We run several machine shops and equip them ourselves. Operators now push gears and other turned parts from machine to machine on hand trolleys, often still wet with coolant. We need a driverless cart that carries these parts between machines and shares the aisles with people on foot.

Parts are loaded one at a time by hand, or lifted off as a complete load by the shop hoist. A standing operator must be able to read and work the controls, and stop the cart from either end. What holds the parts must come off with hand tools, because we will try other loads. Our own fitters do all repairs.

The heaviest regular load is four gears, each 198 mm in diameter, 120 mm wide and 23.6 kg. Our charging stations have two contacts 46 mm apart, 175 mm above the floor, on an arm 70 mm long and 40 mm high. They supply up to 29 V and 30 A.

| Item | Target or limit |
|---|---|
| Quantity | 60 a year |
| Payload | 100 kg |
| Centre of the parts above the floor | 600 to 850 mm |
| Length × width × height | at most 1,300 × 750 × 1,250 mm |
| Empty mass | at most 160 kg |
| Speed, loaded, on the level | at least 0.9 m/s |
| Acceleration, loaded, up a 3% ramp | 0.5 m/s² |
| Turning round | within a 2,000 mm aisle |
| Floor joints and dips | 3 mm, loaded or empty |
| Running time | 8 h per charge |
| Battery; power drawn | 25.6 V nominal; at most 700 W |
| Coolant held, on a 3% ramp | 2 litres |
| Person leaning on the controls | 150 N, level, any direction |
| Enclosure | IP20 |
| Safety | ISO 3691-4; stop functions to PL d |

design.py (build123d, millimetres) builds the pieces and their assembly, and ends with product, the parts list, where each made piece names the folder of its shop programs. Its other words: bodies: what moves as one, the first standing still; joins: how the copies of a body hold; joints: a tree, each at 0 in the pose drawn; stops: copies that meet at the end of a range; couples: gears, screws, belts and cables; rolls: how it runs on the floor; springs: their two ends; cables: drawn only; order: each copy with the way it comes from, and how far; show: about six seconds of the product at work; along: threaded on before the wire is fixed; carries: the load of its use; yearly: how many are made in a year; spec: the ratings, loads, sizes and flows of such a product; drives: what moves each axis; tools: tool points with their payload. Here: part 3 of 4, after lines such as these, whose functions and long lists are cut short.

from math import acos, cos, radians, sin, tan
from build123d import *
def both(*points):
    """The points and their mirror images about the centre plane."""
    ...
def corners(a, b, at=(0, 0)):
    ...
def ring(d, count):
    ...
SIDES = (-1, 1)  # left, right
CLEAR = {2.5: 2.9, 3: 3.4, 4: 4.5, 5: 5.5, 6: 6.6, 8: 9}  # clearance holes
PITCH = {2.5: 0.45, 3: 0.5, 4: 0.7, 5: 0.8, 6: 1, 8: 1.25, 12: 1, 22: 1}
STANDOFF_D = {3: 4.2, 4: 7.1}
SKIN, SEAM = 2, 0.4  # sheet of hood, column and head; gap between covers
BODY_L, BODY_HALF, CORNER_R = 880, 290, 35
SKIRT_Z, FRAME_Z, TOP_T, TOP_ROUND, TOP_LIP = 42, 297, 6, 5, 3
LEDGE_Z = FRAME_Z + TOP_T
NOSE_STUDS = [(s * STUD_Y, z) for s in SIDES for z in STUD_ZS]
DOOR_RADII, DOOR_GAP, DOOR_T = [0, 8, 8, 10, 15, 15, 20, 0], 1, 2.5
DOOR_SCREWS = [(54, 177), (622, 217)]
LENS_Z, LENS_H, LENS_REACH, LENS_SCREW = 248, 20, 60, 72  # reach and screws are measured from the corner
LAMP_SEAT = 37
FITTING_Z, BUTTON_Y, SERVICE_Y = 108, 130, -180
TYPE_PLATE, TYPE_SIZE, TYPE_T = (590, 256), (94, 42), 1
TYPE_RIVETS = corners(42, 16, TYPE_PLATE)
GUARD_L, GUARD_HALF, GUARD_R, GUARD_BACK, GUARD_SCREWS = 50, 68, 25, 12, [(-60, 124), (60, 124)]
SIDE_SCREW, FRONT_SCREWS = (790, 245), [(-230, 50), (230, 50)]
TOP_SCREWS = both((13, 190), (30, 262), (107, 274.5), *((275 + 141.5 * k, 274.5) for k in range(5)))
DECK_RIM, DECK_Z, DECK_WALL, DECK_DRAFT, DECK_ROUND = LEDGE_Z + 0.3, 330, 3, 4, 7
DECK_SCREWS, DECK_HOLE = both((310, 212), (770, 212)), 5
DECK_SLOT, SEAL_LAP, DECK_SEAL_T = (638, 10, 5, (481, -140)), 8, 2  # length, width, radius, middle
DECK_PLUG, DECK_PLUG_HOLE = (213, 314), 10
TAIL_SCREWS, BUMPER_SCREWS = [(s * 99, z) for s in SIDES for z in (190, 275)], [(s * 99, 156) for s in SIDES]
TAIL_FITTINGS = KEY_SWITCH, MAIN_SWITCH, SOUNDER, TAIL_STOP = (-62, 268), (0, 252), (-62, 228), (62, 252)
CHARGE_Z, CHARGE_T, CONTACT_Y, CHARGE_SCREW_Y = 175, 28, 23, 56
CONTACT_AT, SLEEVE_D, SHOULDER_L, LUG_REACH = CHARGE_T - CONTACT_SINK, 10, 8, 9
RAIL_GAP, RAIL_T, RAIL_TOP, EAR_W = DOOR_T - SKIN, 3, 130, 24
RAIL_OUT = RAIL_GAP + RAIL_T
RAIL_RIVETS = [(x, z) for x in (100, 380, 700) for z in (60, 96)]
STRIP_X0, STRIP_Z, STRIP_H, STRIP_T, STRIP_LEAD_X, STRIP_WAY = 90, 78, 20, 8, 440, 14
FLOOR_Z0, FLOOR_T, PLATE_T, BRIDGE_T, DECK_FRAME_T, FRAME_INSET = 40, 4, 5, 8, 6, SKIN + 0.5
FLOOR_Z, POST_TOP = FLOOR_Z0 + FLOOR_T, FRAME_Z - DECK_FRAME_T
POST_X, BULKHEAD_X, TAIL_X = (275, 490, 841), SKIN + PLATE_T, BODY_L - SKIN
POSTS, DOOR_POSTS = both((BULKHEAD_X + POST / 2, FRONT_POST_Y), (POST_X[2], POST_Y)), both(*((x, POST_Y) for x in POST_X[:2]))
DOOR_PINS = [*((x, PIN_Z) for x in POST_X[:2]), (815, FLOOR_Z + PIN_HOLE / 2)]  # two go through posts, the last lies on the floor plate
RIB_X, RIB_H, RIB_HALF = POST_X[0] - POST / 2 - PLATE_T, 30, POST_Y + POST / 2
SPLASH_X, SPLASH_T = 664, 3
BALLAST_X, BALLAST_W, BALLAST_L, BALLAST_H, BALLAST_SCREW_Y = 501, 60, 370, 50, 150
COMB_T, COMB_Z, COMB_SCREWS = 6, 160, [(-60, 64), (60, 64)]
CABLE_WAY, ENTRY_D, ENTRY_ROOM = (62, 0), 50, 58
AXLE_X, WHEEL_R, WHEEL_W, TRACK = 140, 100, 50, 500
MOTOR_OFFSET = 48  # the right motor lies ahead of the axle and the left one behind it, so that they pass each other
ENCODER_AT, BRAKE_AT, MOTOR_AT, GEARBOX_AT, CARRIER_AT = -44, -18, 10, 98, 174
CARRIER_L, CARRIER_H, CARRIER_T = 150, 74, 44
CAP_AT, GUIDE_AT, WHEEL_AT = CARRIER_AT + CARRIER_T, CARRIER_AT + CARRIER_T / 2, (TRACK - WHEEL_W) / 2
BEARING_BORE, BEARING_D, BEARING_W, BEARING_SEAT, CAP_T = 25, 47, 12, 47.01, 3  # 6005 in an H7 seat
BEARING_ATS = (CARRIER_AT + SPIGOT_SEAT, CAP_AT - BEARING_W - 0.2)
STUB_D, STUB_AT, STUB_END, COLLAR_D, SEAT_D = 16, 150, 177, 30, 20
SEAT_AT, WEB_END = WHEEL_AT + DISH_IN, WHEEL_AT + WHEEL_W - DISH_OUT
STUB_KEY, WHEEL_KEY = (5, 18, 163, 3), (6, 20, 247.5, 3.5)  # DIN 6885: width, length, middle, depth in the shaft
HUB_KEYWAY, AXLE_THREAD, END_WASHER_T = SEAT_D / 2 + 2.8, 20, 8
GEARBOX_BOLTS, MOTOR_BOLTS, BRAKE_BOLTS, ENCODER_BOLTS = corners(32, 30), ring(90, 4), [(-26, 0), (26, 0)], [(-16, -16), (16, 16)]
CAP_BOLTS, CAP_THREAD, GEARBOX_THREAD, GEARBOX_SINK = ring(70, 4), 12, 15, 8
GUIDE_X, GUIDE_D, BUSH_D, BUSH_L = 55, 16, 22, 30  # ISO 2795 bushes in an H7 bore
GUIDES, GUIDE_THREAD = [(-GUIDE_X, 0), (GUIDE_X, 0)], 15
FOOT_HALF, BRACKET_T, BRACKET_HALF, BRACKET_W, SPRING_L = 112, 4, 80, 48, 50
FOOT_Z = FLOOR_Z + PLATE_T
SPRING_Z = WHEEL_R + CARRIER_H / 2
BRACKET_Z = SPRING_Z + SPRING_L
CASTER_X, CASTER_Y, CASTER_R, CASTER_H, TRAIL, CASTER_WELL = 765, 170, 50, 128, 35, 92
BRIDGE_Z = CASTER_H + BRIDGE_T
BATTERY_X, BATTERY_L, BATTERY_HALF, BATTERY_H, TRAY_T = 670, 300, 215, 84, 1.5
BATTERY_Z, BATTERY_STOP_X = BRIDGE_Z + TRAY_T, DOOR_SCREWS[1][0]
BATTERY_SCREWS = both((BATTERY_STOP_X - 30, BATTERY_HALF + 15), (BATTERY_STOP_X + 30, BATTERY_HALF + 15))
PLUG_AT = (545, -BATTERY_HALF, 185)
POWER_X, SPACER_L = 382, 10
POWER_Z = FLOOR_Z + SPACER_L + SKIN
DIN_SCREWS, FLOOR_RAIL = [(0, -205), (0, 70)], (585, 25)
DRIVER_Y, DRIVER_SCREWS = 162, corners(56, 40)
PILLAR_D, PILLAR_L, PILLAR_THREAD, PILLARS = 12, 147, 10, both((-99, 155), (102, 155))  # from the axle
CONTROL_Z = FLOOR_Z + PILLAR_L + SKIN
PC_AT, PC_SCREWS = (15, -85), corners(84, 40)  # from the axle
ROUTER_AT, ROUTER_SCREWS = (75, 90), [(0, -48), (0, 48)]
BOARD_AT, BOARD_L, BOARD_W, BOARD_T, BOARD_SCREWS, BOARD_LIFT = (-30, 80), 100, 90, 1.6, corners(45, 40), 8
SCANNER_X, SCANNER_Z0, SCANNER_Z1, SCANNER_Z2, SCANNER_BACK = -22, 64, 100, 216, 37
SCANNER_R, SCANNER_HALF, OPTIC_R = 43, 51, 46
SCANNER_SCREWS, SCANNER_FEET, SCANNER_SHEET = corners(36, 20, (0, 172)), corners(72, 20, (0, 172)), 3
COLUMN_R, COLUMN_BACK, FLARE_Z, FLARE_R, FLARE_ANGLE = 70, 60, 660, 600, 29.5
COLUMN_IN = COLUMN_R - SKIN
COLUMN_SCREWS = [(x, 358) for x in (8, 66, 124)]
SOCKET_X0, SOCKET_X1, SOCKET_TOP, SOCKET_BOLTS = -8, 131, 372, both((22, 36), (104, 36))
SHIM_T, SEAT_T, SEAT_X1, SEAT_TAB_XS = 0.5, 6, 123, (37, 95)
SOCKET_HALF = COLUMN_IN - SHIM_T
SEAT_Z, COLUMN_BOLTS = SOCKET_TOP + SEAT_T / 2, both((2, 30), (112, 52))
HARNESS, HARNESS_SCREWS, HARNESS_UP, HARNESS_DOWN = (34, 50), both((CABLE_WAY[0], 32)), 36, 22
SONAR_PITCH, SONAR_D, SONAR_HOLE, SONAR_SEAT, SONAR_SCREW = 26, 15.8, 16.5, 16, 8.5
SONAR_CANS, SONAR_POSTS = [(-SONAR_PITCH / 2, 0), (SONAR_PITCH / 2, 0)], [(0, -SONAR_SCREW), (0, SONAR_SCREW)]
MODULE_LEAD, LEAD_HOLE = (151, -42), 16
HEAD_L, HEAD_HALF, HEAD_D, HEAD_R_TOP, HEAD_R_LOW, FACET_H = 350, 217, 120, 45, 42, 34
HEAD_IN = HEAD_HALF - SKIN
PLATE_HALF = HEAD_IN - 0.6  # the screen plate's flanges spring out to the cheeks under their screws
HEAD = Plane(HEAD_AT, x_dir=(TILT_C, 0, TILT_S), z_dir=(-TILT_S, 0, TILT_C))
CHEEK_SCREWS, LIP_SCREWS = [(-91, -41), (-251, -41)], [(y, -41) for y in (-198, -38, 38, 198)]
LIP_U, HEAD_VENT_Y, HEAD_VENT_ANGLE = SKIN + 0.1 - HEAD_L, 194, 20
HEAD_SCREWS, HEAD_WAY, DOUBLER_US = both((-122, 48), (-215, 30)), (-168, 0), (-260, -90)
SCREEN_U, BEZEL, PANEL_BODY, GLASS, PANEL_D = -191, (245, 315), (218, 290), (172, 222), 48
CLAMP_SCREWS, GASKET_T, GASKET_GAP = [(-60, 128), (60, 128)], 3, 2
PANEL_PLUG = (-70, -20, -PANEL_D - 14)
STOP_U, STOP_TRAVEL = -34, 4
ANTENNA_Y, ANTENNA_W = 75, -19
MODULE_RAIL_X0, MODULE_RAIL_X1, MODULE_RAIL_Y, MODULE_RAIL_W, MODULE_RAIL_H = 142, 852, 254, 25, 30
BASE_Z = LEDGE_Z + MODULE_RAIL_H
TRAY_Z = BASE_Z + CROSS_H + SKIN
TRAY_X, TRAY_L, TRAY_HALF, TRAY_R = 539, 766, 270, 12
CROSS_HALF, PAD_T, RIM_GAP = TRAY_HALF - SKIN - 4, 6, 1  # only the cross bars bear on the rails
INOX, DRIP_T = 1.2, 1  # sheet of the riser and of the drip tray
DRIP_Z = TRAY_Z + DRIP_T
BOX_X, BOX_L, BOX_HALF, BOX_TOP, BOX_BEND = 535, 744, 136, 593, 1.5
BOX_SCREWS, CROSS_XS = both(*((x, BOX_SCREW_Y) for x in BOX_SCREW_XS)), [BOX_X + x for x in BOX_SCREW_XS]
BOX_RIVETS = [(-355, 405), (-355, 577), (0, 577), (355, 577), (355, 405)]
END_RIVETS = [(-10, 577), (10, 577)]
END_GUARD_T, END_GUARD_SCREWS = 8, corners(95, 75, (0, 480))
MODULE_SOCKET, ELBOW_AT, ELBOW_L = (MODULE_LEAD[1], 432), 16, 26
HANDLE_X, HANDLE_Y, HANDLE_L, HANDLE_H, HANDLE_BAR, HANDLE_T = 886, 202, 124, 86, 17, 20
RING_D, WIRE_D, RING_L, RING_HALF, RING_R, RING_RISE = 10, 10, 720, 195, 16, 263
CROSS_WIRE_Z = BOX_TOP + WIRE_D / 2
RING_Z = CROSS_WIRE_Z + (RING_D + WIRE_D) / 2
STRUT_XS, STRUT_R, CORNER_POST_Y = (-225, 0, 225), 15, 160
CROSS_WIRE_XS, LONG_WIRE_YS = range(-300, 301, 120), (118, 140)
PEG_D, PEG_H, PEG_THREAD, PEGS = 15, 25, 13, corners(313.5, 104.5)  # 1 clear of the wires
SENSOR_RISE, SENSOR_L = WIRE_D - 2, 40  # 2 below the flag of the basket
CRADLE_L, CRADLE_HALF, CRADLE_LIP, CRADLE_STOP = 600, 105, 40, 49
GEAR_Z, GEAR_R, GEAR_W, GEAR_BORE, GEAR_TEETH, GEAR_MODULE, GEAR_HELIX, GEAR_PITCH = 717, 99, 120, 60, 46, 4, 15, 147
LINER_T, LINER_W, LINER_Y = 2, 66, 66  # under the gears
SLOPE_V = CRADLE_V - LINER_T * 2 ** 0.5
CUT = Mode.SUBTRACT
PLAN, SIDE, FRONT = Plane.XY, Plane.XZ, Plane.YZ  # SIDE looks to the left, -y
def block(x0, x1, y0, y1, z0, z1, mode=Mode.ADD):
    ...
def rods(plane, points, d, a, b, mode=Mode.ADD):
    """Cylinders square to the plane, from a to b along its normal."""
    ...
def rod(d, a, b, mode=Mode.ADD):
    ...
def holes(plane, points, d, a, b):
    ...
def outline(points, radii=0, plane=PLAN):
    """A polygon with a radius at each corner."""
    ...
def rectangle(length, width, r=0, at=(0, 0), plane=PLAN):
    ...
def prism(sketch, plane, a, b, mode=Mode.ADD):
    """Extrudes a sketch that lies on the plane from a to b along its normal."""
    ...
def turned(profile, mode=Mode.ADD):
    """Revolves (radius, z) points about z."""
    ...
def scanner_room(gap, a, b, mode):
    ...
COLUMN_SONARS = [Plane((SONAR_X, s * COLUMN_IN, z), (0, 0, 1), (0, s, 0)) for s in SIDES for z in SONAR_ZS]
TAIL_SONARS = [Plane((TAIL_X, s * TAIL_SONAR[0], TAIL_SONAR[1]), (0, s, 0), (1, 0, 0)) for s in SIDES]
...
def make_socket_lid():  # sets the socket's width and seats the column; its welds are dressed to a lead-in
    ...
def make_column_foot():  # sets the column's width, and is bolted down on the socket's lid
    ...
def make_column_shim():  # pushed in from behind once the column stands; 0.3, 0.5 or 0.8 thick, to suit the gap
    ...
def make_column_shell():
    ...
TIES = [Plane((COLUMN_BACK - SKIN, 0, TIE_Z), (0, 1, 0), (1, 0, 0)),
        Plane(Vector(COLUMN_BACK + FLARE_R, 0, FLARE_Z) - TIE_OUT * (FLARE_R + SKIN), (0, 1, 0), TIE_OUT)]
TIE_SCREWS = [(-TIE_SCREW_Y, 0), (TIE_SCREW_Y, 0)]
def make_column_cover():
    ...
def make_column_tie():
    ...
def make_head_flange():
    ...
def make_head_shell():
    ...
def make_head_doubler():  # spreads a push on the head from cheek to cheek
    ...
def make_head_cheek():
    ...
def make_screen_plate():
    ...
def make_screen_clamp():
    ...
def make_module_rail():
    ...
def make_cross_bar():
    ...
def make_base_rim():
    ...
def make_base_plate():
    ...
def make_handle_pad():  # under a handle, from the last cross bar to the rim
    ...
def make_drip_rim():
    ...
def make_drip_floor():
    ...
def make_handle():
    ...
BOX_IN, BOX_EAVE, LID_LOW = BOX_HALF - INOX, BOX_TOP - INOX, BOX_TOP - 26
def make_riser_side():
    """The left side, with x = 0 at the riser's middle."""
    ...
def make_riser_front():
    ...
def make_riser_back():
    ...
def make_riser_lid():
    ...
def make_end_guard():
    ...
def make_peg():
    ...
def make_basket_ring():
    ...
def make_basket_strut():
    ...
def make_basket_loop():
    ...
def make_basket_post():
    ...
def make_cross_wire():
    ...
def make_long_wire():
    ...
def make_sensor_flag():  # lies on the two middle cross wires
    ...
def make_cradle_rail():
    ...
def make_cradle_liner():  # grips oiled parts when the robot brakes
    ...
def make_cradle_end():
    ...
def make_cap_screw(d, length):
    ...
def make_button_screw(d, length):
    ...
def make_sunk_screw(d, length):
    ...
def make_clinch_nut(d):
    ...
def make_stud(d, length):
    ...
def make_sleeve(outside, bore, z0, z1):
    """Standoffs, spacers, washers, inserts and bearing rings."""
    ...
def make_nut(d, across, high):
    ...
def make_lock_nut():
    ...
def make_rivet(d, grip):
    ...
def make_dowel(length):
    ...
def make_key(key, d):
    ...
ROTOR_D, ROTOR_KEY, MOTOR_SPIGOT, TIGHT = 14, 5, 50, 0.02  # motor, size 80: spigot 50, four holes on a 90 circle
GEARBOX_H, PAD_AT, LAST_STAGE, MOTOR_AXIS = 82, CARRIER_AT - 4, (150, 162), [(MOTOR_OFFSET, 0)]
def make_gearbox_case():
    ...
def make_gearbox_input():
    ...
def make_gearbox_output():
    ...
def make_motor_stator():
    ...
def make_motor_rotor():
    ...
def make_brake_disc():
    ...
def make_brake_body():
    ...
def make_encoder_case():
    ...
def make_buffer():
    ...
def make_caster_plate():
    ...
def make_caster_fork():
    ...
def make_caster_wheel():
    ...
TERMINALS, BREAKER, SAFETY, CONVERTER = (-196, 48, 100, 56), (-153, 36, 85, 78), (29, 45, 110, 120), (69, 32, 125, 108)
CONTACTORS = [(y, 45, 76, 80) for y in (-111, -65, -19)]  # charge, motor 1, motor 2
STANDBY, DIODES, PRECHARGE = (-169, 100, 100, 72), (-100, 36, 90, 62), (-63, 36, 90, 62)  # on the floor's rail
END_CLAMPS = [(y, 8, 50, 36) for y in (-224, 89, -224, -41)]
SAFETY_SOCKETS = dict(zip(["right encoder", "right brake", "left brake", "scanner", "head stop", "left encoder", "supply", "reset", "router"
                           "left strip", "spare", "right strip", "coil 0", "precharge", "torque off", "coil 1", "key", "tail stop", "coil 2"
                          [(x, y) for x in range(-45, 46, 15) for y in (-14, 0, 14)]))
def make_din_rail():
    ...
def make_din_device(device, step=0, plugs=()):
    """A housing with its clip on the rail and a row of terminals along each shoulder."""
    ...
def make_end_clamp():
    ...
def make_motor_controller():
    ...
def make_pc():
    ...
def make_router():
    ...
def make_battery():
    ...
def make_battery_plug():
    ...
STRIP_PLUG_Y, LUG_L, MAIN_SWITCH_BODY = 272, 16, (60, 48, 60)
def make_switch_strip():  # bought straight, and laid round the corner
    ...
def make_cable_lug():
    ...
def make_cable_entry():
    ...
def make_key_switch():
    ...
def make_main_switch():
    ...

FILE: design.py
def make_main_contacts():
    width, height, depth = MAIN_SWITCH_BODY
    with BuildPart() as part:
        block(-width / 2, width / 2, -height / 2, height / 2, -depth, -9)
        rod(22, -16, -9, CUT)
    return part.part


def make_sounder():
    with BuildPart() as part:
        turned([(0, 14), (11, 14), (14.5, 10), (14.5, 0), (11, 0), (11, -18), (9, -18), (9, -36), (0, -36)])
        holes(PLAN, ring(12, 6), 2.5, 10, 14)
    return part.part


def make_harness_socket():  # z = 0 is the top of the socket's lid
    with BuildPart() as part:
        prism(rectangle(*HARNESS, 3), PLAN, -HARNESS_DOWN, 0)
        prism(rectangle(HARNESS[0] + 6, HARNESS[1] + 26, 4), PLAN, 0, 3)
        prism(harness_shell(0), PLAN, 3, 13)
        holes(PLAN, moved(HARNESS_SCREWS, (-CABLE_WAY[0], 0)), CLEAR[4], 0, 3)
    return part.part


def harness_shell(tight):
    """D-shaped, so that the plug fits one way only."""
    x, y = HARNESS[0] / 2 - 4 - tight, HARNESS[1] / 2 - 4 - tight
    return outline([(-x, 4 - y), (x, -y), (x, y), (-x, y - 4)], 3)


def make_harness_plug():
    with BuildPart() as part:
        prism(rectangle(*HARNESS, 3), PLAN, 3, HARNESS_UP)
        prism(harness_shell(TIGHT), PLAN, 3, 13, CUT)
    return part.part


def make_deck_plug():
    r = DECK_PLUG_HOLE / 2
    with BuildPart() as part:
        turned([(0, 6), (7.5, 6), (9, 4.5), (9, 0), (r, 0), (r, -DECK_WALL), (r + 0.6, -DECK_WALL), (r - 1, -DECK_WALL - 3), (0, -DECK_WALL - 3)])
    return part.part


def make_grommet(grip):
    r = LEAD_HOLE / 2
    with BuildPart() as part:
        turned([(2.5, 2), (r + 2, 2), (r + 2, 0), (r, 0), (r, -grip), (r + 1, -grip), (r - 1, -grip - 2), (2.5, -grip - 2)])
    return part.part


def make_corner_lamp():
    with BuildPart() as part:
        block(-14, 14, -15, 15, 0, 6)
    return part.part


# ---------------------------------------------------------------- bought: what shows
def make_scanner_body():
    with BuildPart() as part:
        scanner_room(0, SCANNER_Z1, SCANNER_Z2, Mode.ADD)
        holes(FRONT, SCANNER_SCREWS, 5, SCANNER_BACK - 10, SCANNER_BACK)
    return part.part


def make_scanner_optics():
    with BuildPart() as part:
        turned([(0, SCANNER_Z0), (OPTIC_R - 2, SCANNER_Z0), (OPTIC_R, SCANNER_Z0 + 2), (OPTIC_R, SCANNER_Z0 + 7),
                (38, SCANNER_Z1 - 5), (SCANNER_R, SCANNER_Z1 - 4), (SCANNER_R, SCANNER_Z1), (0, SCANNER_Z1)])
    return part.part


SONAR_BACK, SONAR_END = -13.5, 22


def make_sonar():
    """Sender and receiver on a small board; z = 0 is the inside of the wall."""
    with BuildPart() as part:
        block(-SONAR_END, SONAR_END, -11, 11, -10.6, -9)
        rods(PLAN, SONAR_CANS, SONAR_D, -9, 2.5)
        holes(PLAN, SONAR_CANS, SONAR_D - 4, 0.5, 2.5)
        rods(PLAN, SONAR_CANS, SONAR_D - 9, 0.5, 1.8)
        rods(PLAN, SONAR_POSTS, 5, -9, 0)
        holes(PLAN, SONAR_POSTS, 2.5, -8, 0)
        for s in SIDES:  # bus sockets
            block(s * (SONAR_END - 7), s * SONAR_END, -5, 5, SONAR_BACK - 2.5, -10.6)
    return part.part


def make_touch_panel():
    with BuildPart() as part:
        prism(rectangle(*BEZEL, 7), PLAN, GASKET_GAP, 7)
        chamfer(part.edges().group_by(Axis.Z)[-1], 1.5)
        prism(rectangle(*PANEL_BODY, 3), PLAN, -PANEL_D, GASKET_GAP)
        u, y, w = PANEL_PLUG  # an angled plug on its back
        block(u - 10, u + 10, y, y + 30, w - 8, -PANEL_D)
        prism(rectangle(*GLASS), PLAN, 1, 7, CUT)
        holes(PLAN, both(*CLAMP_SCREWS), 4, -PANEL_D, 10 - PANEL_D)
    return part.part


def make_screen_gasket():  # at its free thickness; the clamps squeeze it by a third
    with BuildPart() as part:
        prism(rectangle(BEZEL[0] - 2, BEZEL[1] - 2, 6), PLAN, 0, GASKET_T)
        prism(rectangle(PANEL_BODY[0] + 4, PANEL_BODY[1] + 4, 3), PLAN, 0, GASKET_T, CUT)
    return part.part


def make_screen_glass():
    with BuildPart() as part:
        prism(rectangle(*GLASS), PLAN, 1, 3)
    return part.part


def make_stop_collar():
    with BuildPart() as part:
        turned([(5.05, 11), (14, 11), (15, 10), (15, 0), (11, 0), (11, -16), (8, -16), (8, -4), (5.05, -4)])
    return part.part


def make_stop_button():
    low = 11 + STOP_TRAVEL
    with BuildPart() as part:
        turned([(0, -7), (7.5, -7), (7.5, -4), (5, -4), (5, low), (15, low), (15, 22), (19, 27), (20, 29), (20, 35), (17, 38), (9, 39.5), (0, 40)])
    return part.part


def make_stop_contacts():
    with BuildPart() as part:
        block(-15, 15, -20, 20, -52, -9)
        rod(22, -16, -9, CUT)
    return part.part


def make_push_button():
    with BuildPart() as part:
        turned([(0, 3), (8, 3), (8, 1.5), (10, 1.5), (10, 3.5), (12.5, 3.5), (14.5, 1.5), (14.5, 0), (11, 0), (11, -18), (9, -18), (9, -30), (0, -30)])
    return part.part


def make_service_socket():
    with BuildPart() as part:
        prism(rectangle(28, 30, 5), PLAN, 0, 5)
        rod(22, -18, 0)
        rod(18, -30, -18)
        block(-6, 6, -5, 5, -6, 5, CUT)
    return part.part


def make_antenna():
    with BuildPart() as part:
        turned([(0, -12), (3, -12), (3, 0), (6, 0), (6, 8), (8.5, 22), (8, 28), (5, 31), (0, 31)])
    return part.part


def make_basket_sensor():
    with BuildPart() as part:
        rod(12, -SENSOR_L, SENSOR_RISE)
    return part.part


def make_module_socket():
    with BuildPart() as part:
        rod(17, 0, 3)
        rod(12, -14, 0)
        rod(10, 3, 10)
    return part.part


def make_module_plug():
    with BuildPart() as part:
        rod(15, 3, 23)
        rod(10 - TIGHT, 3, 10, CUT)
        rods(SIDE, [(0, ELBOW_AT)], 12, 0, ELBOW_L)
    return part.part


def make_gear():  # the cargo: a helical gear, its flanks straight
    root, step = GEAR_R - 2.25 * GEAR_MODULE, 360 / GEAR_TEETH
    tooth = ((root, -0.36), (GEAR_R, -0.11), (GEAR_R, 0.11), (root, 0.36))
    teeth = [(r * cos(radians(step * (k + f))), r * sin(radians(step * (k + f)))) for k in range(GEAR_TEETH) for r, f in tooth]
    twist = GEAR_W * tan(radians(GEAR_HELIX)) / (GEAR_R - GEAR_MODULE) * 57.3
    with BuildPart() as part:
        add(Solid.extrude_linear_with_rotation(outline(teeth).face(), (0, 0, 0), (0, 0, GEAR_W), twist))
        rod(GEAR_BORE, 0, GEAR_W, CUT)
    return part.part


# ---------------------------------------------------------------- places
UP, DOWN, FORE, AFT, LEFT, RIGHT = (0, 0, 1), (0, 0, -1), (-1, 0, 0), (1, 0, 0), (0, -1, 0), (0, 1, 0)
FLIP = Rot(180, 0, 0)
UNITS = [Plane((AXLE_X, 0, WHEEL_R), (-s, 0, 0), (0, s, 0)).location for s in SIDES]  # z along the axle, outward
MOTORS = [unit * Pos(MOTOR_OFFSET, 0) for unit in UNITS]
STANDS = [Pos(AXLE_X, s * GUIDE_AT) for s in SIDES]
CASTERS = [Pos(CASTER_X, s * CASTER_Y) for s in SIDES]
ON_POWER, ON_CONTROL, ON_HEAD, ON_BOX = Pos(POWER_X, 0, POWER_Z), Pos(AXLE_X, 0, CONTROL_Z), HEAD.location, Pos(BOX_X, 0)
ON_TAIL, ON_KEY, ON_MAIN, ON_SOUNDER, ON_TAIL_STOP = (Plane((TAIL_X, *at), RIGHT, AFT).location for at in ((0, CHARGE_Z), *TAIL_FITTINGS))
ON_RIB, ON_FLOOR_RAIL, ON_SEAT = Pos(RIB_X, 0), Pos(*FLOOR_RAIL, FLOOR_Z), Pos(*CABLE_WAY, SEAT_Z)
LENSES = [Pos(0, -BODY_HALF, LENS_Z), Pos(0, BODY_HALF, LENS_Z) * Rot(0, 0, -90)]
LAMP = Plane((LAMP_SEAT / 2 + 1.5, LAMP_SEAT / 2 + 1.5, 0), (-1, 1, 0), (1, 1, 0))
LUGS = [Plane((x, s * (BODY_HALF - SKIN), z), (-s, 0, 0), (0, s, 0)).location for s in SIDES for x, z in DOOR_SCREWS[:1]]
ENDS = [Rot(0, 0, 0), Rot(0, 0, 180)]
SCREWED_SONARS = [p.location for p in COLUMN_SONARS] + [ON_HEAD * p.location for p in LOWER_SONARS + TOP_SONARS + FACET_SONARS] + [p.location for p in TAIL_SONARS]
SONARS = SCREWED_SONARS + [ON_HEAD * p.location for p in DOWN_SONARS]
CLAMPS = [ON_HEAD * Pos(SCREEN_U, 0) * turn for turn in ENDS]
ON_STOPS = [ON_HEAD * Pos(STOP_U, 0), ON_TAIL_STOP]
FITTINGS = [Plane((0, y, FITTING_Z), LEFT, FORE).location for y in (-BUTTON_Y, BUTTON_Y, SERVICE_Y)]
ANTENNAS = [ON_HEAD * Plane((0, s * ANTENNA_Y, ANTENNA_W), z_dir=AFT).location for s in SIDES]
ON_RISER_FRONT = Plane((BOX_X - BOX_L / 2, *MODULE_SOCKET), LEFT, FORE).location
ENTRIES = [Pos(*CABLE_WAY, LEDGE_Z + PLATE_T), ON_HEAD * Pos(*HEAD_WAY, -HEAD_D)]
STRIPS = [Pos(0, 0, STRIP_Z) * turn for turn in (Pos(), FLIP)]
LINERS = [ON_BOX * Plane((0, s * LINER_Y, SLOPE_V + LINER_Y), AFT, (0, -s, 1)).location for s in SIDES[::-1]]
WASHER_T, SEAL_T, DECK_WASHER_T = 1.6, 2, 0.8


def each(piece, places):
    return [place * piece for place in places]


def on(frames, points, z, flip=False):
    """The same pattern of places on each frame, at height z; flipped, their z points down."""
    frames = frames if isinstance(frames, list) else [frames]
    return [frame * Pos(x, y, z) * (FLIP if flip else Pos()) for frame in frames for x, y in points]


def flanks(points, half, inward=False):
    """(x, z) points on both sides, looking out or in."""
    return [Plane((x, s * half, z), z_dir=(0, -s if inward else s, 0)).location for s in SIDES for x, z in points]


def facing(x, points, way):
    return [Plane((x, y, z), z_dir=way).location for y, z in points]


HERE, ORIGIN = Pos(), [(0, 0)]
RISER_RIVETS = flanks(BOX_RIVETS, BOX_HALF) + facing(-BOX_L / 2, END_RIVETS, FORE) + facing(BOX_L / 2, END_RIVETS, AFT)
LENS_FIXINGS = [Plane((0, LENS_SCREW, 0), z_dir=FORE).location, Plane((LENS_SCREW, 0, 0), z_dir=LEFT).location]

if __name__ == "__main__":
    assembly = Compound(children=[
        HERE * make_floor_plate(),  # Floor plate-1
        Pos(BALLAST_X, 0, FLOOR_Z) * make_ballast_bar(),  # Ballast bar-1
        *each(make_button_screw(5, 12), on(HERE, both((BALLAST_X, BALLAST_SCREW_Y)), FLOOR_Z0, True)),  # Ballast screw
        *each(make_clinch_nut(6), on(HERE, UNIT_SCREWS, FLOOR_Z0, True)),  # Unit nut
        *each(make_post(), on(HERE, POSTS, FLOOR_Z0)),  # Post
        *each(make_door_post(), on(HERE, DOOR_POSTS, FLOOR_Z0)),  # Door post
        HERE * make_bulkhead(),  # Bulkhead-1
        ON_RIB * make_floor_rib(),  # Floor rib-1
        Pos(SPLASH_X, 0) * make_splash_wall(),  # Splash wall-1

        Pos(TAIL_X, 0) * make_tail_plate(),  # Tail plate-1
        HERE * make_caster_bridge(),  # Caster bridge-1
        HERE * make_deck_frame(),  # Deck frame-1
        *each(make_wall_lug(), [Pos(SIDE_SCREW[0], y, SIDE_SCREW[1]) for y in (SKIN + PLATE_T - BODY_HALF, BODY_HALF - SKIN)]),  # Wall lug
        ON_RIB * make_cable_comb(),  # Cable comb-1
        *each(make_button_screw(4, 12), facing(RIB_X - COMB_T, COMB_SCREWS, FORE)),  # Comb screw
        *each(make_dowel(8), on(HERE, UNIT_DOWELS, FLOOR_Z0)),  # Unit dowel
        *each(make_guide_foot(), on(STANDS, ORIGIN, FLOOR_Z)),  # Guide foot
        *each(make_guide_shaft(), on(STANDS, GUIDES, FOOT_Z)),  # Guide shaft
        *each(make_button_screw(6, 12), on(STANDS, GUIDES, FLOOR_Z, True)),  # Lower shaft screw
        *each(make_rebound_ring(), on(STANDS, GUIDES, FOOT_Z)),  # Rebound ring
        *each(make_spring(), on(STANDS, GUIDES, SPRING_Z)),  # Spring
        *each(make_spring_bracket(), on(STANDS, ORIGIN, FOOT_Z)),  # Spring bracket
        *each(make_wheel_arch(), [stand * turn * Pos(0, BRACKET_W / 2) for stand, turn in zip(STANDS, ENDS[::-1])]),  # Wheel arch
        *each(make_cap_screw(6, 12), on(STANDS, GUIDES, BRACKET_Z + BRACKET_T)),  # Upper shaft screw
        *each(make_buffer(), on(STANDS, ORIGIN, BRACKET_Z)),  # Buffer
        *each(make_button_screw(6, 12), on(STANDS, ORIGIN, BRACKET_Z + BRACKET_T)),  # Buffer screw
        *each(make_sleeve(12, 6.4, 0, WASHER_T), on(HERE, UNIT_SCREWS, FOOT_Z + BRACKET_T) + on(HERE, SOCKET_BOLTS, LEDGE_Z + PLATE_T)),  # Washer
        *each(make_cap_screw(6, 20), on(HERE, UNIT_SCREWS, FOOT_Z + BRACKET_T + WASHER_T)),  # Unit screw
        *each(make_wheel_carrier(), UNITS),  # Wheel carrier
        *each(make_sleeve(BUSH_D + 0.045, GUIDE_D + 0.04, 0, BUSH_L), on(STANDS, GUIDES, SPRING_Z - CARRIER_H) + on(STANDS, GUIDES, SPRING_Z, True)),  # Guide bush
        *each(make_axle(), UNITS),  # Axle
        *each(make_sleeve(32, BEARING_BORE, 0, BEARING_W), [unit * Pos(0, 0, z) for unit in UNITS for z in BEARING_ATS]),  # Bearing inner ring
        *each(make_sleeve(BEARING_D, 32.6, 0, BEARING_W), [unit * Pos(0, 0, z) for unit in UNITS for z in BEARING_ATS]),  # Bearing outer ring
        *each(make_bearing_cap(), on(UNITS, ORIGIN, CAP_AT)),  # Bearing cap
        *each(make_cap_screw(5, 12), on(UNITS, CAP_BOLTS, CAP_AT + CAP_T)),  # Cap screw
        *each(make_cap_screw(6, 80), on(UNITS, GEARBOX_BOLTS, GEARBOX_AT + GEARBOX_SINK, True)),  # Gearbox screw
        *each(make_key(STUB_KEY, STUB_D), UNITS),  # Stub key
        *each(make_key(WHEEL_KEY, SEAT_D), UNITS),  # Wheel key
        *each(make_wheel_hub(), [unit * Rot(0, 0, 90) for unit in UNITS]),  # Wheel hub
        *each(make_tread(), UNITS),  # Tread
        *each(make_wheel_washer(), on(UNITS, ORIGIN, WEB_END)),  # Wheel washer
        *each(make_cap_screw(8, 25), on(UNITS, ORIGIN, WEB_END + END_WASHER_T)),  # Wheel screw
        *each(make_gearbox_case(), UNITS),  # Gearbox case
        *each(make_gearbox_input(), MOTORS),  # Gearbox input
        *each(make_gearbox_output(), UNITS),  # Gearbox output
        *each(make_motor_stator(), MOTORS),  # Motor stator
        *each(make_motor_rotor(), MOTORS),  # Motor rotor
        *each(make_cap_screw(5, 16), on(MOTORS, MOTOR_BOLTS, GEARBOX_AT - 7, True)),  # Motor screw
        *each(make_brake_body(), MOTORS),  # Brake body
        *each(make_brake_disc(), MOTORS),  # Brake disc
        *each(make_cap_screw(4, 30), on(MOTORS, BRAKE_BOLTS, BRAKE_AT + 5, True)),  # Brake screw
        *each(make_encoder_case(), MOTORS),  # Encoder case
        *each(make_sleeve(28, 6 - TIGHT, ENCODER_AT + 8, ENCODER_AT + 10), MOTORS),  # Encoder disc
        *each(make_cap_screw(3, 6), on(MOTORS, ENCODER_BOLTS, BRAKE_AT - 2, True)),  # Encoder screw
        *each(make_caster_plate(), CASTERS),  # Caster plate
        *each(make_caster_fork(), CASTERS),  # Caster fork
        *each(make_caster_wheel(), [caster * Pos(TRAIL, 0, CASTER_R) * Rot(90, 0, 0) for caster in CASTERS]),  # Caster wheel
        *each(make_cap_screw(8, 12), on(HERE, CASTER_HOLES, CASTER_H - 3, True)),  # Caster screw
        HERE * make_scanner_bracket(),  # Scanner bracket-1
        HERE * make_scanner_body(),  # Scanner body-1
        Pos(SCANNER_X, 0) * make_scanner_optics(),  # Scanner optics-1
        *each(make_cap_screw(5, 10), facing(SCANNER_BACK + SCANNER_SHEET, SCANNER_SCREWS, AFT)),  # Scanner screw
        *each(make_cap_screw(5, 10), facing(SKIN - SCANNER_SHEET, SCANNER_FEET, FORE)),  # Scanner foot screw
        *each(make_sleeve(8, 4.3, 0, SPACER_L), on(HERE, POWER_HOLES, FLOOR_Z)),  # Spacer
        ON_POWER * make_power_plate(),  # Power plate-1
        *each(make_cap_screw(4, 16), on(HERE, POWER_HOLES, POWER_Z)),  # Power plate screw
        *each(make_clinch_nut(4), on(ON_POWER, DIN_SCREWS + moved(DRIVER_SCREWS, (0, DRIVER_Y)), -SKIN, True)),  # Power plate nut
        *each(make_din_rail(), [ON_POWER, ON_FLOOR_RAIL]),  # DIN rail
        *each(make_button_screw(4, 6), on([ON_POWER, ON_FLOOR_RAIL], DIN_SCREWS, 1)),  # Rail screw
        *each(make_button_screw(4, 8), on(ON_POWER * Pos(0, DRIVER_Y), DRIVER_SCREWS, 3)),  # Controller screw
        *each(make_end_clamp(), [rail * Pos(0, clamp[0]) for rail, clamp in zip([ON_POWER] * 2 + [ON_FLOOR_RAIL] * 2, END_CLAMPS)]),  # End clamp
        ON_POWER * Pos(0, BREAKER[0]) * make_din_device(BREAKER, 22),  # Breaker-1
        *each(make_din_device(CONTACTORS[0], 20), [ON_POWER * Pos(0, c[0]) for c in CONTACTORS]),  # Contactor
        ON_POWER * Pos(0, SAFETY[0]) * make_din_device(SAFETY, plugs=SAFETY_SOCKETS.values()),  # Safety controller-1
        ON_POWER * Pos(0, CONVERTER[0]) * make_din_device(CONVERTER),  # Converter-1
        ON_POWER * Pos(0, TERMINALS[0]) * make_din_device(TERMINALS),  # Fuse terminals-1
        ON_POWER * Pos(0, DRIVER_Y) * make_motor_controller(),  # Motor controller-1
        ON_FLOOR_RAIL * Pos(0, STANDBY[0]) * make_din_device(STANDBY),  # Standby battery-1
        ON_FLOOR_RAIL * Pos(0, DIODES[0]) * make_din_device(DIODES),  # Diode module-1
        ON_FLOOR_RAIL * Pos(0, PRECHARGE[0]) * make_din_device(PRECHARGE),  # Precharge module-1
        ON_CONTROL * make_control_plate(),  # Control plate-1
        *each(make_pillar(), on(HERE, PILLAR_HOLES, FLOOR_Z)),  # Pillar
        *each(make_button_screw(5, 12), on(HERE, PILLAR_HOLES, FLOOR_Z0, True)),  # Pillar screw
        *each(make_cap_screw(5, 10), on(ON_CONTROL, PILLARS, 0)),  # Control plate screw
        *each(make_clinch_nut(4), on(ON_CONTROL, moved(PC_SCREWS, PC_AT) + moved(ROUTER_SCREWS, ROUTER_AT), -SKIN, True)),  # Control plate nut
        ON_CONTROL * Pos(*PC_AT) * make_pc(),  # Computer-1
        ON_CONTROL * Pos(*ROUTER_AT) * make_router(),  # Router-1
        *each(make_button_screw(4, 6), on(ON_CONTROL, moved(PC_SCREWS, PC_AT) + moved(ROUTER_SCREWS, ROUTER_AT), 2)),  # Computer screw
        *each(make_sleeve(STANDOFF_D[3], 3, 0, SKIN + BOARD_LIFT), on(ON_CONTROL * Pos(*BOARD_AT), BOARD_SCREWS, -SKIN)),  # Board standoff
        ON_CONTROL * Pos(*BOARD_AT, BOARD_LIFT) * make_interface_board(),  # Interface board-1
        *each(make_cap_screw(3, 6), on(ON_CONTROL * Pos(*BOARD_AT), BOARD_SCREWS, BOARD_LIFT + BOARD_T)),  # Board screw
        Pos(BATTERY_X, 0, BRIDGE_Z) * make_battery_tray(),  # Battery tray-1
        Pos(BATTERY_X, 0, BATTERY_Z) * make_battery(),  # Battery-1
        *each(make_battery_stop(), [Pos(BATTERY_STOP_X, 0, BATTERY_Z) * turn * Pos(0, BATTERY_HALF) for turn in ENDS[::-1]]),  # Battery stop
        *each(make_cap_screw(5, 10), on(HERE, BATTERY_SCREWS, BATTERY_Z + SKIN)),  # Battery screw
        Pos(*PLUG_AT) * make_battery_plug(),  # Battery plug-1
        HERE * make_top_plate(),  # Top plate-1
        HERE * make_left_wall(),  # Left wall-1
        HERE * make_right_wall(),  # Right wall-1
        HERE * make_nose(),  # Nose-1
        HERE * make_chin(),  # Chin-1
        *each(make_stud(4, 16), facing(0, NOSE_STUDS, AFT)),  # Nose stud
        *each(make_lock_nut(), facing(BULKHEAD_X, NOSE_STUDS, AFT)),  # Nose nut
        *each(make_door_lug(), LUGS),  # Door lug
        *each(make_clinch_nut(5), [p for x in DOOR_SCREWS for p in flanks([x], BODY_HALF - 2 * SKIN, True)]),  # Door nut
        *each(make_button_screw(4, 8), flanks([SIDE_SCREW], BODY_HALF) + facing(0, FRONT_SCREWS, FORE) + facing(BODY_L, TAIL_SCREWS, AFT)),  # Wall screw
        *each(make_sleeve(STANDOFF_D[4], 4, 0, DECK_Z - DECK_WALL - FRAME_Z), on(HERE, DECK_SCREWS, FRAME_Z)),  # Deck standoff
        Plane((TYPE_PLATE[0], -BODY_HALF, TYPE_PLATE[1]), AFT, LEFT).location * make_type_plate(),  # Type plate-1
        *each(make_rivet(2.5, SKIN + TYPE_T), flanks(TYPE_RIVETS, BODY_HALF + TYPE_T)[:4]),  # Type plate rivet
        *each(make_corner_lens(), LENSES),  # Corner lens
        *each(make_sleeve(5, 4, -6, 0), [lens * fixing * Pos(0, 0, -SKIN) for lens in LENSES for fixing in LENS_FIXINGS]),  # Lens insert
        *each(make_button_screw(4, 8), [lens * fixing for lens in LENSES for fixing in LENS_FIXINGS]),  # Lens screw
        *each(make_corner_lamp(), [lens * LAMP.location for lens in LENSES]),  # Corner lamp
        *each(make_push_button(), FITTINGS[:2]),  # Push button
        FITTINGS[2] * make_service_socket(),  # Service socket-1
        ON_KEY * make_key_switch(),  # Key switch-1
        ON_MAIN * make_main_switch(),  # Main switch-1
        ON_MAIN * make_main_contacts(),  # Main switch contacts-1
        ON_SOUNDER * make_sounder(),  # Sounder-1
        *each(make_nut(22, 26, 4), on(FITTINGS + ON_STOPS[:1], ORIGIN, -SKIN, True) + on([ON_KEY, ON_MAIN, ON_SOUNDER, ON_TAIL_STOP], ORIGIN, -PLATE_T, True)),  # Panel nut
        ON_TAIL * make_contact_block(),  # Contact block-1
        *each(make_charge_contact(), on(ON_TAIL, CONTACTS, CONTACT_AT)),  # Charge contact
        *each(make_sleeve(SLEEVE_D, 5.3, 0, CONTACT_AT), on(ON_TAIL, CONTACTS, 0)),  # Contact sleeve
        *each(make_sleeve(15, 5.3, 0, SHOULDER_L), on(ON_TAIL, CONTACTS, 0, True)),  # Contact spacer
        *each(make_cable_lug(), on(ON_TAIL, CONTACTS, -SHOULDER_L, True)),  # Cable lug
        *each(make_sleeve(10, 5.3, 0, 0.5), on(ON_TAIL, CONTACTS, -SHOULDER_L - 1, True)),  # Contact washer
        *each(make_cap_screw(5, 40), on(ON_TAIL, CONTACTS, -SHOULDER_L - 1.5, True)),  # Contact screw
        *each(make_cap_screw(5, 25), on(ON_TAIL, CHARGE_SCREWS, CHARGE_SEAT)),  # Contact block screw
        *each(make_sunk_screw(6, 12), on(HERE, TOP_SCREWS, LEDGE_Z)),  # Top plate screw
        Pos(*MODULE_LEAD, LEDGE_Z) * make_grommet(TOP_T),  # Hood grommet-1
        HERE * make_scanner_guard(),  # Scanner guard-1
        *each(make_cap_screw(4, 20), facing(-GUARD_BACK, GUARD_SCREWS, FORE)),  # Guard screw
        *each(make_side_door(), [Pos(0, SKIN - BODY_HALF), Pos(0, BODY_HALF + RAIL_GAP)]),  # Side door
        *each(make_button_screw(5, 8), flanks(DOOR_SCREWS, BODY_HALF + RAIL_GAP)),  # Door screw
        HERE * make_left_bumper_rail(),  # Left bumper rail-1
        HERE * make_right_bumper_rail(),  # Right bumper rail-1
        *each(make_rivet(4, DOOR_T + RAIL_T), flanks(RAIL_RIVETS, BODY_HALF + RAIL_OUT)),  # Rail rivet
        *each(make_door_pin(), flanks(DOOR_PINS, BODY_HALF - SKIN, True)),  # Door pin
        *each(make_button_screw(6, 16), flanks(DOOR_PINS, BODY_HALF + RAIL_OUT)),  # Pin screw
        *each(make_flank_backing(), STRIPS),  # Flank backing
        *each(make_tail_backing(), STRIPS),  # Tail backing
        *each(make_switch_strip(), STRIPS),  # Switch strip
        HERE * make_left_bumper(),  # Left bumper-1
        HERE * make_right_bumper(),  # Right bumper-1
        *each(make_button_screw(6, 12), facing(BODY_L + RAIL_T, BUMPER_SCREWS, AFT)),  # Bumper screw
        HERE * make_column_socket(),  # Column socket-1
        HERE * make_socket_lid(),  # Socket lid-1
        *each(make_cap_screw(6, 20), on(HERE, SOCKET_BOLTS, LEDGE_Z + PLATE_T + WASHER_T)),  # Socket screw
        *each(make_cable_entry(), ENTRIES),  # Cable entry
        ON_SEAT * make_harness_socket(),  # Harness socket-1
        *each(make_cap_screw(4, 10), on(HERE, HARNESS_SCREWS, SEAT_Z + 3)),  # Harness screw
        ON_SEAT * make_harness_plug(),  # Harness plug-1
        HERE * make_deck_cover(),  # Deck cover-1
        Pos(*DECK_SLOT[3], DECK_Z - DECK_WALL) * make_deck_seal(),  # Deck seal-1
        DECK_FLANK.location * make_deck_plug(),  # Deck plug-1
        Pos(*MODULE_LEAD, DECK_Z) * make_grommet(DECK_WALL + 0.2),  # Deck grommet-1
        *each(make_sleeve(9, 4.3, 0, DECK_WASHER_T), on(HERE, DECK_SCREWS, DECK_Z)),  # Deck washer
        *each(make_button_screw(4, 12), on(HERE, DECK_SCREWS, DECK_Z + DECK_WASHER_T)),  # Deck screw
        HERE * make_column_shell(),  # Column shell-1
        Pos(0, 0, SEAT_Z) * make_column_foot(),  # Column foot-1
        *each(make_cap_screw(6, 16), on(HERE, COLUMN_BOLTS, SEAT_Z + SEAT_T)),  # Column foot screw
        *each(make_column_shim(), [Pos(0, -SOCKET_HALF), Pos(0, COLUMN_IN)]),  # Column shim
        ON_HEAD * make_head_flange(),  # Head flange-1
        *each(make_column_tie(), [tie.location for tie in TIES]),  # Column tie
        HERE * make_column_cover(),  # Column cover-1
        *each(make_button_screw(4, 8), on([tie.location for tie in TIES], TIE_SCREWS, SKIN + 0.02)),  # Cover screw
        *each(make_button_screw(5, 8), flanks(COLUMN_SCREWS, COLUMN_R)),  # Column screw
        *each(make_sonar(), SONARS),  # Ultrasonic sensor
        *each(make_button_screw(2.5, 6), on(SCREWED_SONARS, SONAR_POSTS, SKIN)),  # Sensor screw
        ON_HEAD * make_head_shell(),  # Head shell-1
        *each(make_head_cheek(), [ON_HEAD * Pos(0, -HEAD_IN), ON_HEAD * Pos(0, HEAD_HALF)]),  # Head cheek
        ON_HEAD * Pos(0, 0, SKIN - HEAD_D) * make_head_doubler(),  # Head doubler-1
        *each(make_cap_screw(5, 12), on(ON_HEAD, HEAD_SCREWS, SKIN + PLATE_T - HEAD_D)),  # Head screw
        *each(make_antenna(), ANTENNAS),  # Antenna
        *each(make_nut(6, 10, 3.2), on(ANTENNAS, ORIGIN, -SKIN, True)),  # Antenna nut
        ON_HEAD * make_screen_plate(),  # Screen plate-1
        *each(make_clinch_nut(4), [ON_HEAD * p for p in flanks(CHEEK_SCREWS, PLATE_HALF - SKIN, True) + facing(LIP_U + SKIN, LIP_SCREWS, AFT)]),  # Screen plate nut
        *each(make_button_screw(4, 8), [ON_HEAD * p for p in flanks(CHEEK_SCREWS, HEAD_HALF)]),  # Cheek screw
        *each(make_button_screw(4, 8), [ON_HEAD * p for p in facing(-HEAD_L, LIP_SCREWS, FORE)]),  # Lip screw
        CLAMPS[0] * make_screen_gasket(),  # Screen gasket-1
        CLAMPS[0] * make_touch_panel(),  # Touch panel-1
        CLAMPS[0] * make_screen_glass(),  # Screen glass-1
        *each(make_screen_clamp(), CLAMPS),  # Screen clamp
        *each(make_cap_screw(4, 8), on(CLAMPS, CLAMP_SCREWS, -PANEL_D - SKIN, True)),  # Clamp screw
        *each(make_stop_collar(), ON_STOPS),  # Stop collar
        *each(make_stop_button(), ON_STOPS),  # Stop button
        *each(make_stop_contacts(), ON_STOPS),  # Stop contacts
        *each(make_dowel(20), on(HERE, MODULE_DOWELS, FRAME_Z)),  # Module dowel
        *each(make_module_rail(), on(HERE, both((0, MODULE_RAIL_Y)), LEDGE_Z)),  # Module rail
        *each(make_cross_bar(), [Pos(x, 0, BASE_Z) for x in CROSS_XS]),  # Cross bar
        *each(make_base_rim(), [Pos(TRAY_X, 0, BASE_Z + RIM_GAP) * turn for turn in ENDS]),  # Base rim
        HERE * make_base_plate(),  # Base plate-1
        *each(make_handle_pad(), on(HERE, both((HANDLE_X, HANDLE_Y)), TRAY_Z - SKIN)),  # Handle pad
        *each(make_sleeve(13, 6.1, 0, SEAL_T), on(HERE, MODULE_SCREWS, DRIP_Z)),  # Sealing washer
        *each(make_cap_screw(6, 80), on(HERE, MODULE_SCREWS, DRIP_Z + SEAL_T)),  # Module screw
        HERE * make_drip_floor(),  # Drip floor-1
        *each(make_drip_rim(), [Pos(TRAY_X, 0, DRIP_Z) * turn for turn in ENDS]),  # Drip rim
        *each(make_handle(), on(HERE, both((HANDLE_X, HANDLE_Y)), DRIP_Z)),  # Handle
        *each(make_button_screw(6, 20), on(HERE, HANDLE_SCREWS, TRAY_Z - SKIN - PAD_T, True)),  # Handle screw
        *each(make_riser_side(), [ON_BOX * turn for turn in ENDS]),  # Riser side
        ON_BOX * make_riser_front(),  # Riser front-1
        ON_BOX * ENDS[1] * make_riser_back(),  # Riser back-1
        ON_BOX * make_riser_lid(),  # Riser lid-1
        *each(make_rivet(4, 2 * INOX), [ON_BOX * p for p in RISER_RIVETS]),  # Riser rivet
        *each(make_clinch_nut(5), facing(BOX_X + BOX_L / 2 - INOX, END_GUARD_SCREWS, FORE)),  # Riser nut
        Pos(BOX_X + BOX_L / 2, 0) * make_end_guard(),  # End guard-1
        *each(make_button_screw(5, 12), facing(BOX_X + BOX_L / 2 + END_GUARD_T, END_GUARD_SCREWS, AFT)),  # End guard screw
        *each(make_peg(), on(ON_BOX, PEGS, BOX_TOP)),  # Peg
        *each(make_button_screw(5, 12), on(ON_BOX, PEGS, BOX_EAVE, True)),  # Peg screw
        ON_BOX * Pos(0, 0, BOX_TOP) * make_basket_sensor(),  # Basket sensor-1
        *each(make_nut(12, 17, 4), on(ON_BOX, ORIGIN, BOX_TOP) + on(ON_BOX, ORIGIN, BOX_EAVE, True) + on(ON_RISER_FRONT, ORIGIN, -INOX, True)),  # Sensor nut
        ON_RISER_FRONT * make_module_socket(),  # Module socket-1
        ON_RISER_FRONT * make_module_plug(),  # Module plug-1
        *each(make_button_screw(5, 12), on(HERE, TRAY_SCREWS, DRIP_Z + INOX)),  # Riser screw
        *each(make_cross_wire(), [ON_BOX * Pos(x, 0, CROSS_WIRE_Z) * Rot(90, 0, 0) for x in CROSS_WIRE_XS]),  # Cross wire
        *each(make_basket_ring(), [ON_BOX * Pos(0, 0, z) for z in (RING_Z, RING_Z + RING_RISE)]),  # Basket ring
        *each(make_long_wire(), [ON_BOX * Pos(0, s * y, RING_Z) * Rot(0, 90, 0) for y in LONG_WIRE_YS for s in SIDES]),  # Long wire
        *each(make_basket_strut(), on(ON_BOX, both(*((x, RING_HALF) for x in STRUT_XS)), RING_Z + RING_D / 2)),  # Basket strut
        *each(make_basket_post(), on(ON_BOX, corners(RING_L / 2, CORNER_POST_Y), RING_Z + RING_D / 2)),  # Basket post
        *each(make_basket_loop(), [ON_BOX * Pos(s * (RING_L / 2 - RING_D), 0, RING_Z) for s in SIDES]),  # Basket loop
        ON_BOX * Pos(0, 0, BOX_TOP + WIRE_D) * make_sensor_flag(),  # Sensor flag-1
        *each(make_cradle_rail(), [ON_BOX * turn for turn in ENDS]),  # Cradle rail
        *each(make_cradle_end(), [ON_BOX * turn * Pos(-CRADLE_L / 2, 0) for turn in ENDS]),  # Cradle end
        *each(make_cradle_liner(), LINERS),  # Cradle liner
        *each(make_gear(), [ON_BOX * Pos((k - 1.5) * GEAR_PITCH - GEAR_W / 2, 0, GEAR_Z) * Rot(0, 90, 0) for k in range(4)]),  # Gear
    ])


# ---------------------------------------------------------------- product
WHITE, FRAME_PAINT, BLACK_PAINT, ZINC, STAINLESS = "#e6e8ea paint", "dark grey paint", "black paint", "zinc steel", "stainless steel"
STEEL, SHEET, ALU, ALU_BAR, INOX_304 = "mild steel S235", "steel DC01", "aluminium 5052-H32", "aluminium 6061-T6", "stainless steel 304"
MADE = {
    "Floor plate": (STEEL, FRAME_PAINT), "Post": (STEEL, FRAME_PAINT), "Caster bridge": (STEEL, FRAME_PAINT), "Deck frame": (STEEL, FRAME_PAINT),

    "Bulkhead": (STEEL, FRAME_PAINT), "Floor rib": (STEEL, FRAME_PAINT), "Tail plate": (STEEL, FRAME_PAINT), "Wall lug": (STEEL, FRAME_PAINT),
    "Door post": (STEEL, FRAME_PAINT), "Splash wall": (STEEL, FRAME_PAINT), "Wheel arch": (SHEET, ZINC), "Door pin": ("free-cutting steel 11SMnPb30", ZINC),
    "Ballast bar": (STEEL, ZINC), "Cable comb": ("acetal (POM)", "black plastic"), "Pillar": (ALU_BAR, "aluminium"),
    "Guide foot": (STEEL, ZINC), "Spring bracket": (STEEL, ZINC), "Guide shaft": ("hardened shaft steel", "steel"), "Spring": ("spring steel", "blackened steel"),
    "Rebound ring": ("rubber NBR", "black rubber"), "Wheel carrier": (ALU_BAR, "aluminium"), "Axle": ("steel C45", "steel"), "Bearing cap": (STEEL, ZINC),
    "Wheel hub": (ALU_BAR, "aluminium"), "Tread": ("rubber NBR", "black rubber"), "Wheel washer": (STEEL, ZINC),
    "Scanner bracket": (STEEL, ZINC), "Power plate": (ALU, "aluminium"), "Control plate": (ALU, "aluminium"), "Interface board": ("FR4", "green plastic"),
    "Battery tray": (ALU, "aluminium"), "Battery stop": ("galvanised steel DX51D", ZINC),
    "Top plate": (ALU, WHITE), "Left wall": (ALU, WHITE), "Right wall": (ALU, WHITE), "Nose": (ALU, WHITE), "Chin": (ALU, WHITE), "Door lug": (ALU, WHITE),
    "Side door": (ALU, WHITE), "Type plate": (ALU, "aluminium"), "Corner lens": ("PA12", "white plastic"), "Scanner guard": ("PA12", "#e6e8ea plastic"),
    "Deck cover": ("ABS", "#e6e8ea plastic"), "Contact block": ("acetal (POM)", "black plastic"), "Charge contact": ("copper", "copper"),
    "Left bumper rail": (ALU, BLACK_PAINT), "Right bumper rail": (ALU, BLACK_PAINT),
    "Left bumper": ("foam", "black rubber"), "Right bumper": ("foam", "black rubber"),
    "Flank backing": ("foam", "black rubber"), "Tail backing": ("foam", "black rubber"), "Deck seal": ("rubber NBR", "black rubber"),
    "Socket lid": (STEEL, ZINC), "Column foot": (STEEL, WHITE), "Column shim": (INOX_304, STAINLESS),
    "Column socket": (STEEL, ZINC), "Column shell": (SHEET, WHITE), "Head flange": (STEEL, WHITE), "Column tie": (STEEL, WHITE), "Column cover": (ALU, WHITE),
    "Head shell": (ALU, WHITE), "Head cheek": (ALU, WHITE), "Head doubler": (ALU, WHITE), "Screen plate": (ALU, WHITE), "Screen clamp": (ALU, "aluminium"),
    "Module rail": (ALU_BAR, "aluminium"), "Cross bar": (ALU_BAR, "aluminium"), "Base rim": (ALU, WHITE), "Base plate": (ALU, WHITE), "Handle pad": (ALU, WHITE),
    "Drip floor": (INOX_304, STAINLESS), "Drip rim": (INOX_304, STAINLESS), "Handle": (ALU_BAR, BLACK_PAINT),
    "Riser side": (INOX_304, STAINLESS), "Riser front": (INOX_304, STAINLESS), "Riser back": (INOX_304, STAINLESS), "Riser lid": (INOX_304, STAINLESS),
    "End guard": ("acetal (POM)", "black plastic"), "Peg": ("acetal (POM)", "black plastic"),
    "Basket ring": (INOX_304, STAINLESS), "Basket strut": (INOX_304, STAINLESS), "Basket loop": (INOX_304, STAINLESS), "Basket post": (INOX_304, STAINLESS),
    "Cross wire": (INOX_304, STAINLESS), "Long wire": (INOX_304, STAINLESS), "Cradle rail": (INOX_304, STAINLESS), "Cradle end": (INOX_304, STAINLESS),
    "Sensor flag": (INOX_304, STAINLESS), "Cradle liner": ("rubber NBR", "grey rubber"),
}
# The screws of drive units, casters, pillars, ballast, column, head and module go in with medium thread-locker.
STANDARD = {
    "ISO2338 6x8": ["Unit dowel"], "ISO2338 6x20": ["Module dowel"], "ISO10642 M6x12": ["Top plate screw"],
    "ISO4762 M3x6": ["Board screw", "Encoder screw"], "ISO4762 M4x8": ["Clamp screw"], "ISO4762 M4x10": ["Harness screw"],
    "ISO4762 M4x16": ["Power plate screw"], "ISO4762 M4x20": ["Guard screw"], "ISO4762 M4x30": ["Brake screw"],
    "ISO4762 M5x10": ["Scanner screw", "Scanner foot screw", "Battery screw", "Control plate screw"], "ISO4762 M5x12": ["Head screw", "Cap screw"],
    "ISO4762 M5x16": ["Motor screw"], "ISO4762 M5x25": ["Contact block screw"], "ISO4762 M5x40": ["Contact screw"],
    "ISO4762 M6x12": ["Upper shaft screw"], "ISO4762 M6x16": ["Column foot screw"], "ISO4762 M6x20": ["Unit screw", "Socket screw"],
    "ISO4762 M6x80": ["Module screw", "Gearbox screw"], "ISO4762 M8x12": ["Caster screw"], "ISO4762 M8x25": ["Wheel screw"],
    "ISO7380 M2.5x6": ["Sensor screw"], "ISO7380 M4x6": ["Computer screw", "Rail screw"], "ISO7380 M4x12": ["Comb screw", "Deck screw"],
    "ISO7380 M4x8": ["Controller screw", "Wall screw", "Lens screw", "Cover screw", "Cheek screw", "Lip screw"],
    "ISO7380 M5x8": ["Door screw", "Column screw"], "ISO7380 M5x12": ["End guard screw", "Peg screw", "Riser screw", "Pillar screw", "Ballast screw"],
    "ISO7380 M6x12": ["Buffer screw", "Lower shaft screw", "Bumper screw"], "ISO7380 M6x16": ["Pin screw"], "ISO7380 M6x20": ["Handle screw"],
    "ISO7089 M4": ["Deck washer"], "ISO7089 M6": ["Washer"], "DIN137 M5": ["Contact washer"], "ISO4035 M6": ["Antenna nut"], "ISO10511 M4": ["Nose nut"],
    "CLINCH M4": ["Power plate nut", "Control plate nut", "Screen plate nut"], "CLINCH M6": ["Unit nut"],
    "CLINCH M5": ["Door nut", "Riser nut"],  # those of the riser are the hardened kind for stainless sheet
    "STUD M4x16": ["Nose stud"], "STANDOFF M3x10": ["Board standoff"], "STANDOFF M4x30": ["Deck standoff"], "INSERT M4x6": ["Lens insert"],
    "RIVET 2.5x3": ["Type plate rivet"], "RIVET 4x2.4": ["Riser rivet"], "RIVET 4x5.5": ["Rail rivet"],
    "BEARING 6005": ["Bearing inner ring", "Bearing outer ring"],
}
BRIGHT = ("Lip screw", "Sensor screw", "Riser screw", "Riser rivet", "Handle screw", "Peg screw", "End guard screw", "Module screw", "Top plate screw")  # A2


def threads(d, points, a, b, male=False, plane=PLAN):
    return [{"male": male, "d": d, "pitch": PITCH[d], "from": tuple(plane.from_local_coords((u, v, a))),
             "to": tuple(plane.from_local_coords((u, v, b)))} for u, v in points]


def unit(name, finish, grams, material="steel", tapped_holes=None):
    return {"bought": name, "finish": finish, "material": material, "grams": grams, **({"threads": tapped_holes} if tapped_holes else {})}


GEARBOX = "parallel-shaft helical gearbox 30:1, three stages, hollow output 16 with keyway, 45 N m, sealed"
MOTOR = "brushless motor 24 V 250 W, 0.8 N m, 3000 rpm, Hall sensors, rear shaft, angled plug"
BRAKE, ENCODER = "spring-applied brake 24 V 8 W, 1 N m", "safety encoder 24 V 1 W, sine and cosine, 1024 periods, PL d"
CASTER, SCANNER = "swivel castor 100 x 32, polyurethane, 150 kg, sealed ball races", "safety laser scanner 24 V 8 W, 270 degrees, PL d"
PANEL, STOP = "touch panel 10.4 inch 24 V 12 W", "emergency stop button 22 mm, latching, twist to release"
GEAR_GRAMS = 23600
BOUGHT = {
    "Gearbox case": unit(GEARBOX, "aluminium", 1800, "aluminium", threads(5, moved(MOTOR_BOLTS, MOTOR_AXIS[0]), GEARBOX_AT, GEARBOX_AT + 12)),
    "Gearbox input": unit(GEARBOX, "steel", 200), "Gearbox output": unit(GEARBOX, "steel", 450),
    "Motor stator": unit(MOTOR, "black paint", 1250, "aluminium", threads(4, BRAKE_BOLTS, MOTOR_AT, MOTOR_AT + 10)), "Motor rotor": unit(MOTOR, "steel", 520),
    "Brake body": unit(BRAKE, ZINC, 380, "steel", threads(3, ENCODER_BOLTS, BRAKE_AT, BRAKE_AT + 8)), "Brake disc": unit(BRAKE, "steel", 35),
    "Encoder case": unit(ENCODER, "black plastic", 70, "PC"), "Encoder disc": unit(ENCODER, "black plastic", 2, "PC"),
    "Guide bush": unit("sintered bronze bush ISO 2795, 16 x 22 x 30, oil-filled", "bronze", 36, "sintered bronze"),
    "Buffer": unit("rubber buffer 30 x 40 with M6 insert", "black rubber", 35, "rubber", threads(6, ORIGIN, 0, -10)),
    "Stub key": unit("parallel key DIN 6885 A 5x5x18", "steel", 3), "Wheel key": unit("parallel key DIN 6885 A 6x6x20", "steel", 5),
    "Caster plate": unit(CASTER, ZINC, 330), "Caster fork": unit(CASTER, ZINC, 370), "Caster wheel": unit(CASTER, "dark grey rubber", 260, "PA6"),
    "Scanner body": unit(SCANNER, "#f2c200 paint", 1000, "aluminium", threads(5, SCANNER_SCREWS, SCANNER_BACK, SCANNER_BACK - 10, plane=FRONT)),
    "Scanner optics": unit(SCANNER, "black plastic", 200, "PC"),
    "Spacer": unit("spacer sleeve 8 x 4.3 x 10", "aluminium", 1, "aluminium"),
    "Contact sleeve": unit("spacer sleeve 10 x 5.3 x 25", "brass", 12, "brass"), "Contact spacer": unit("spacer sleeve 15 x 5.3 x 8", "brass", 10, "brass"),
    "Cable lug": unit("cable lug M5, 6 mm2, angled", "tin", 5, "copper"),
    "Sealing washer": unit("bonded sealing washer M6, stainless with NBR lip", STAINLESS, 1, "stainless steel"),
    "End clamp": unit("end clamp 8 wide, with rail clip", "grey plastic", 10, "PA6"),
    "Cable entry": unit("split cable grommet with strain relief for a 50 hole in 5 mm plate", "black rubber", 25, "rubber"),
    "Key switch": unit("key switch 22 mm, 24 V 1 A, three positions", "chrome", 60, "brass", threads(22, ORIGIN, 0, -18, True)),
    "Main switch": unit("rotary handle 22 mm for the main switch, lockable", "#c8101c plastic", 60, "PA6", threads(22, ORIGIN, 0, -9, True)),
    "Main switch contacts": unit("switch-disconnector, two poles, 63 A DC, with mounting clip", "black plastic", 180, "PA6"),
    "Sounder": unit("buzzer with flashing lamp 22 mm, 24 V 1 W", "orange plastic", 25, "PC", threads(22, ORIGIN, 0, -18, True)),
    "Harness socket": unit("hybrid panel socket, 20 signal and 2 coaxial contacts, keyed", "grey plastic", 60, "PA6"),
    "Harness plug": unit("hybrid cable plug, 20 signal and 2 coaxial contacts, keyed, latching", "grey plastic", 55, "PA6"),
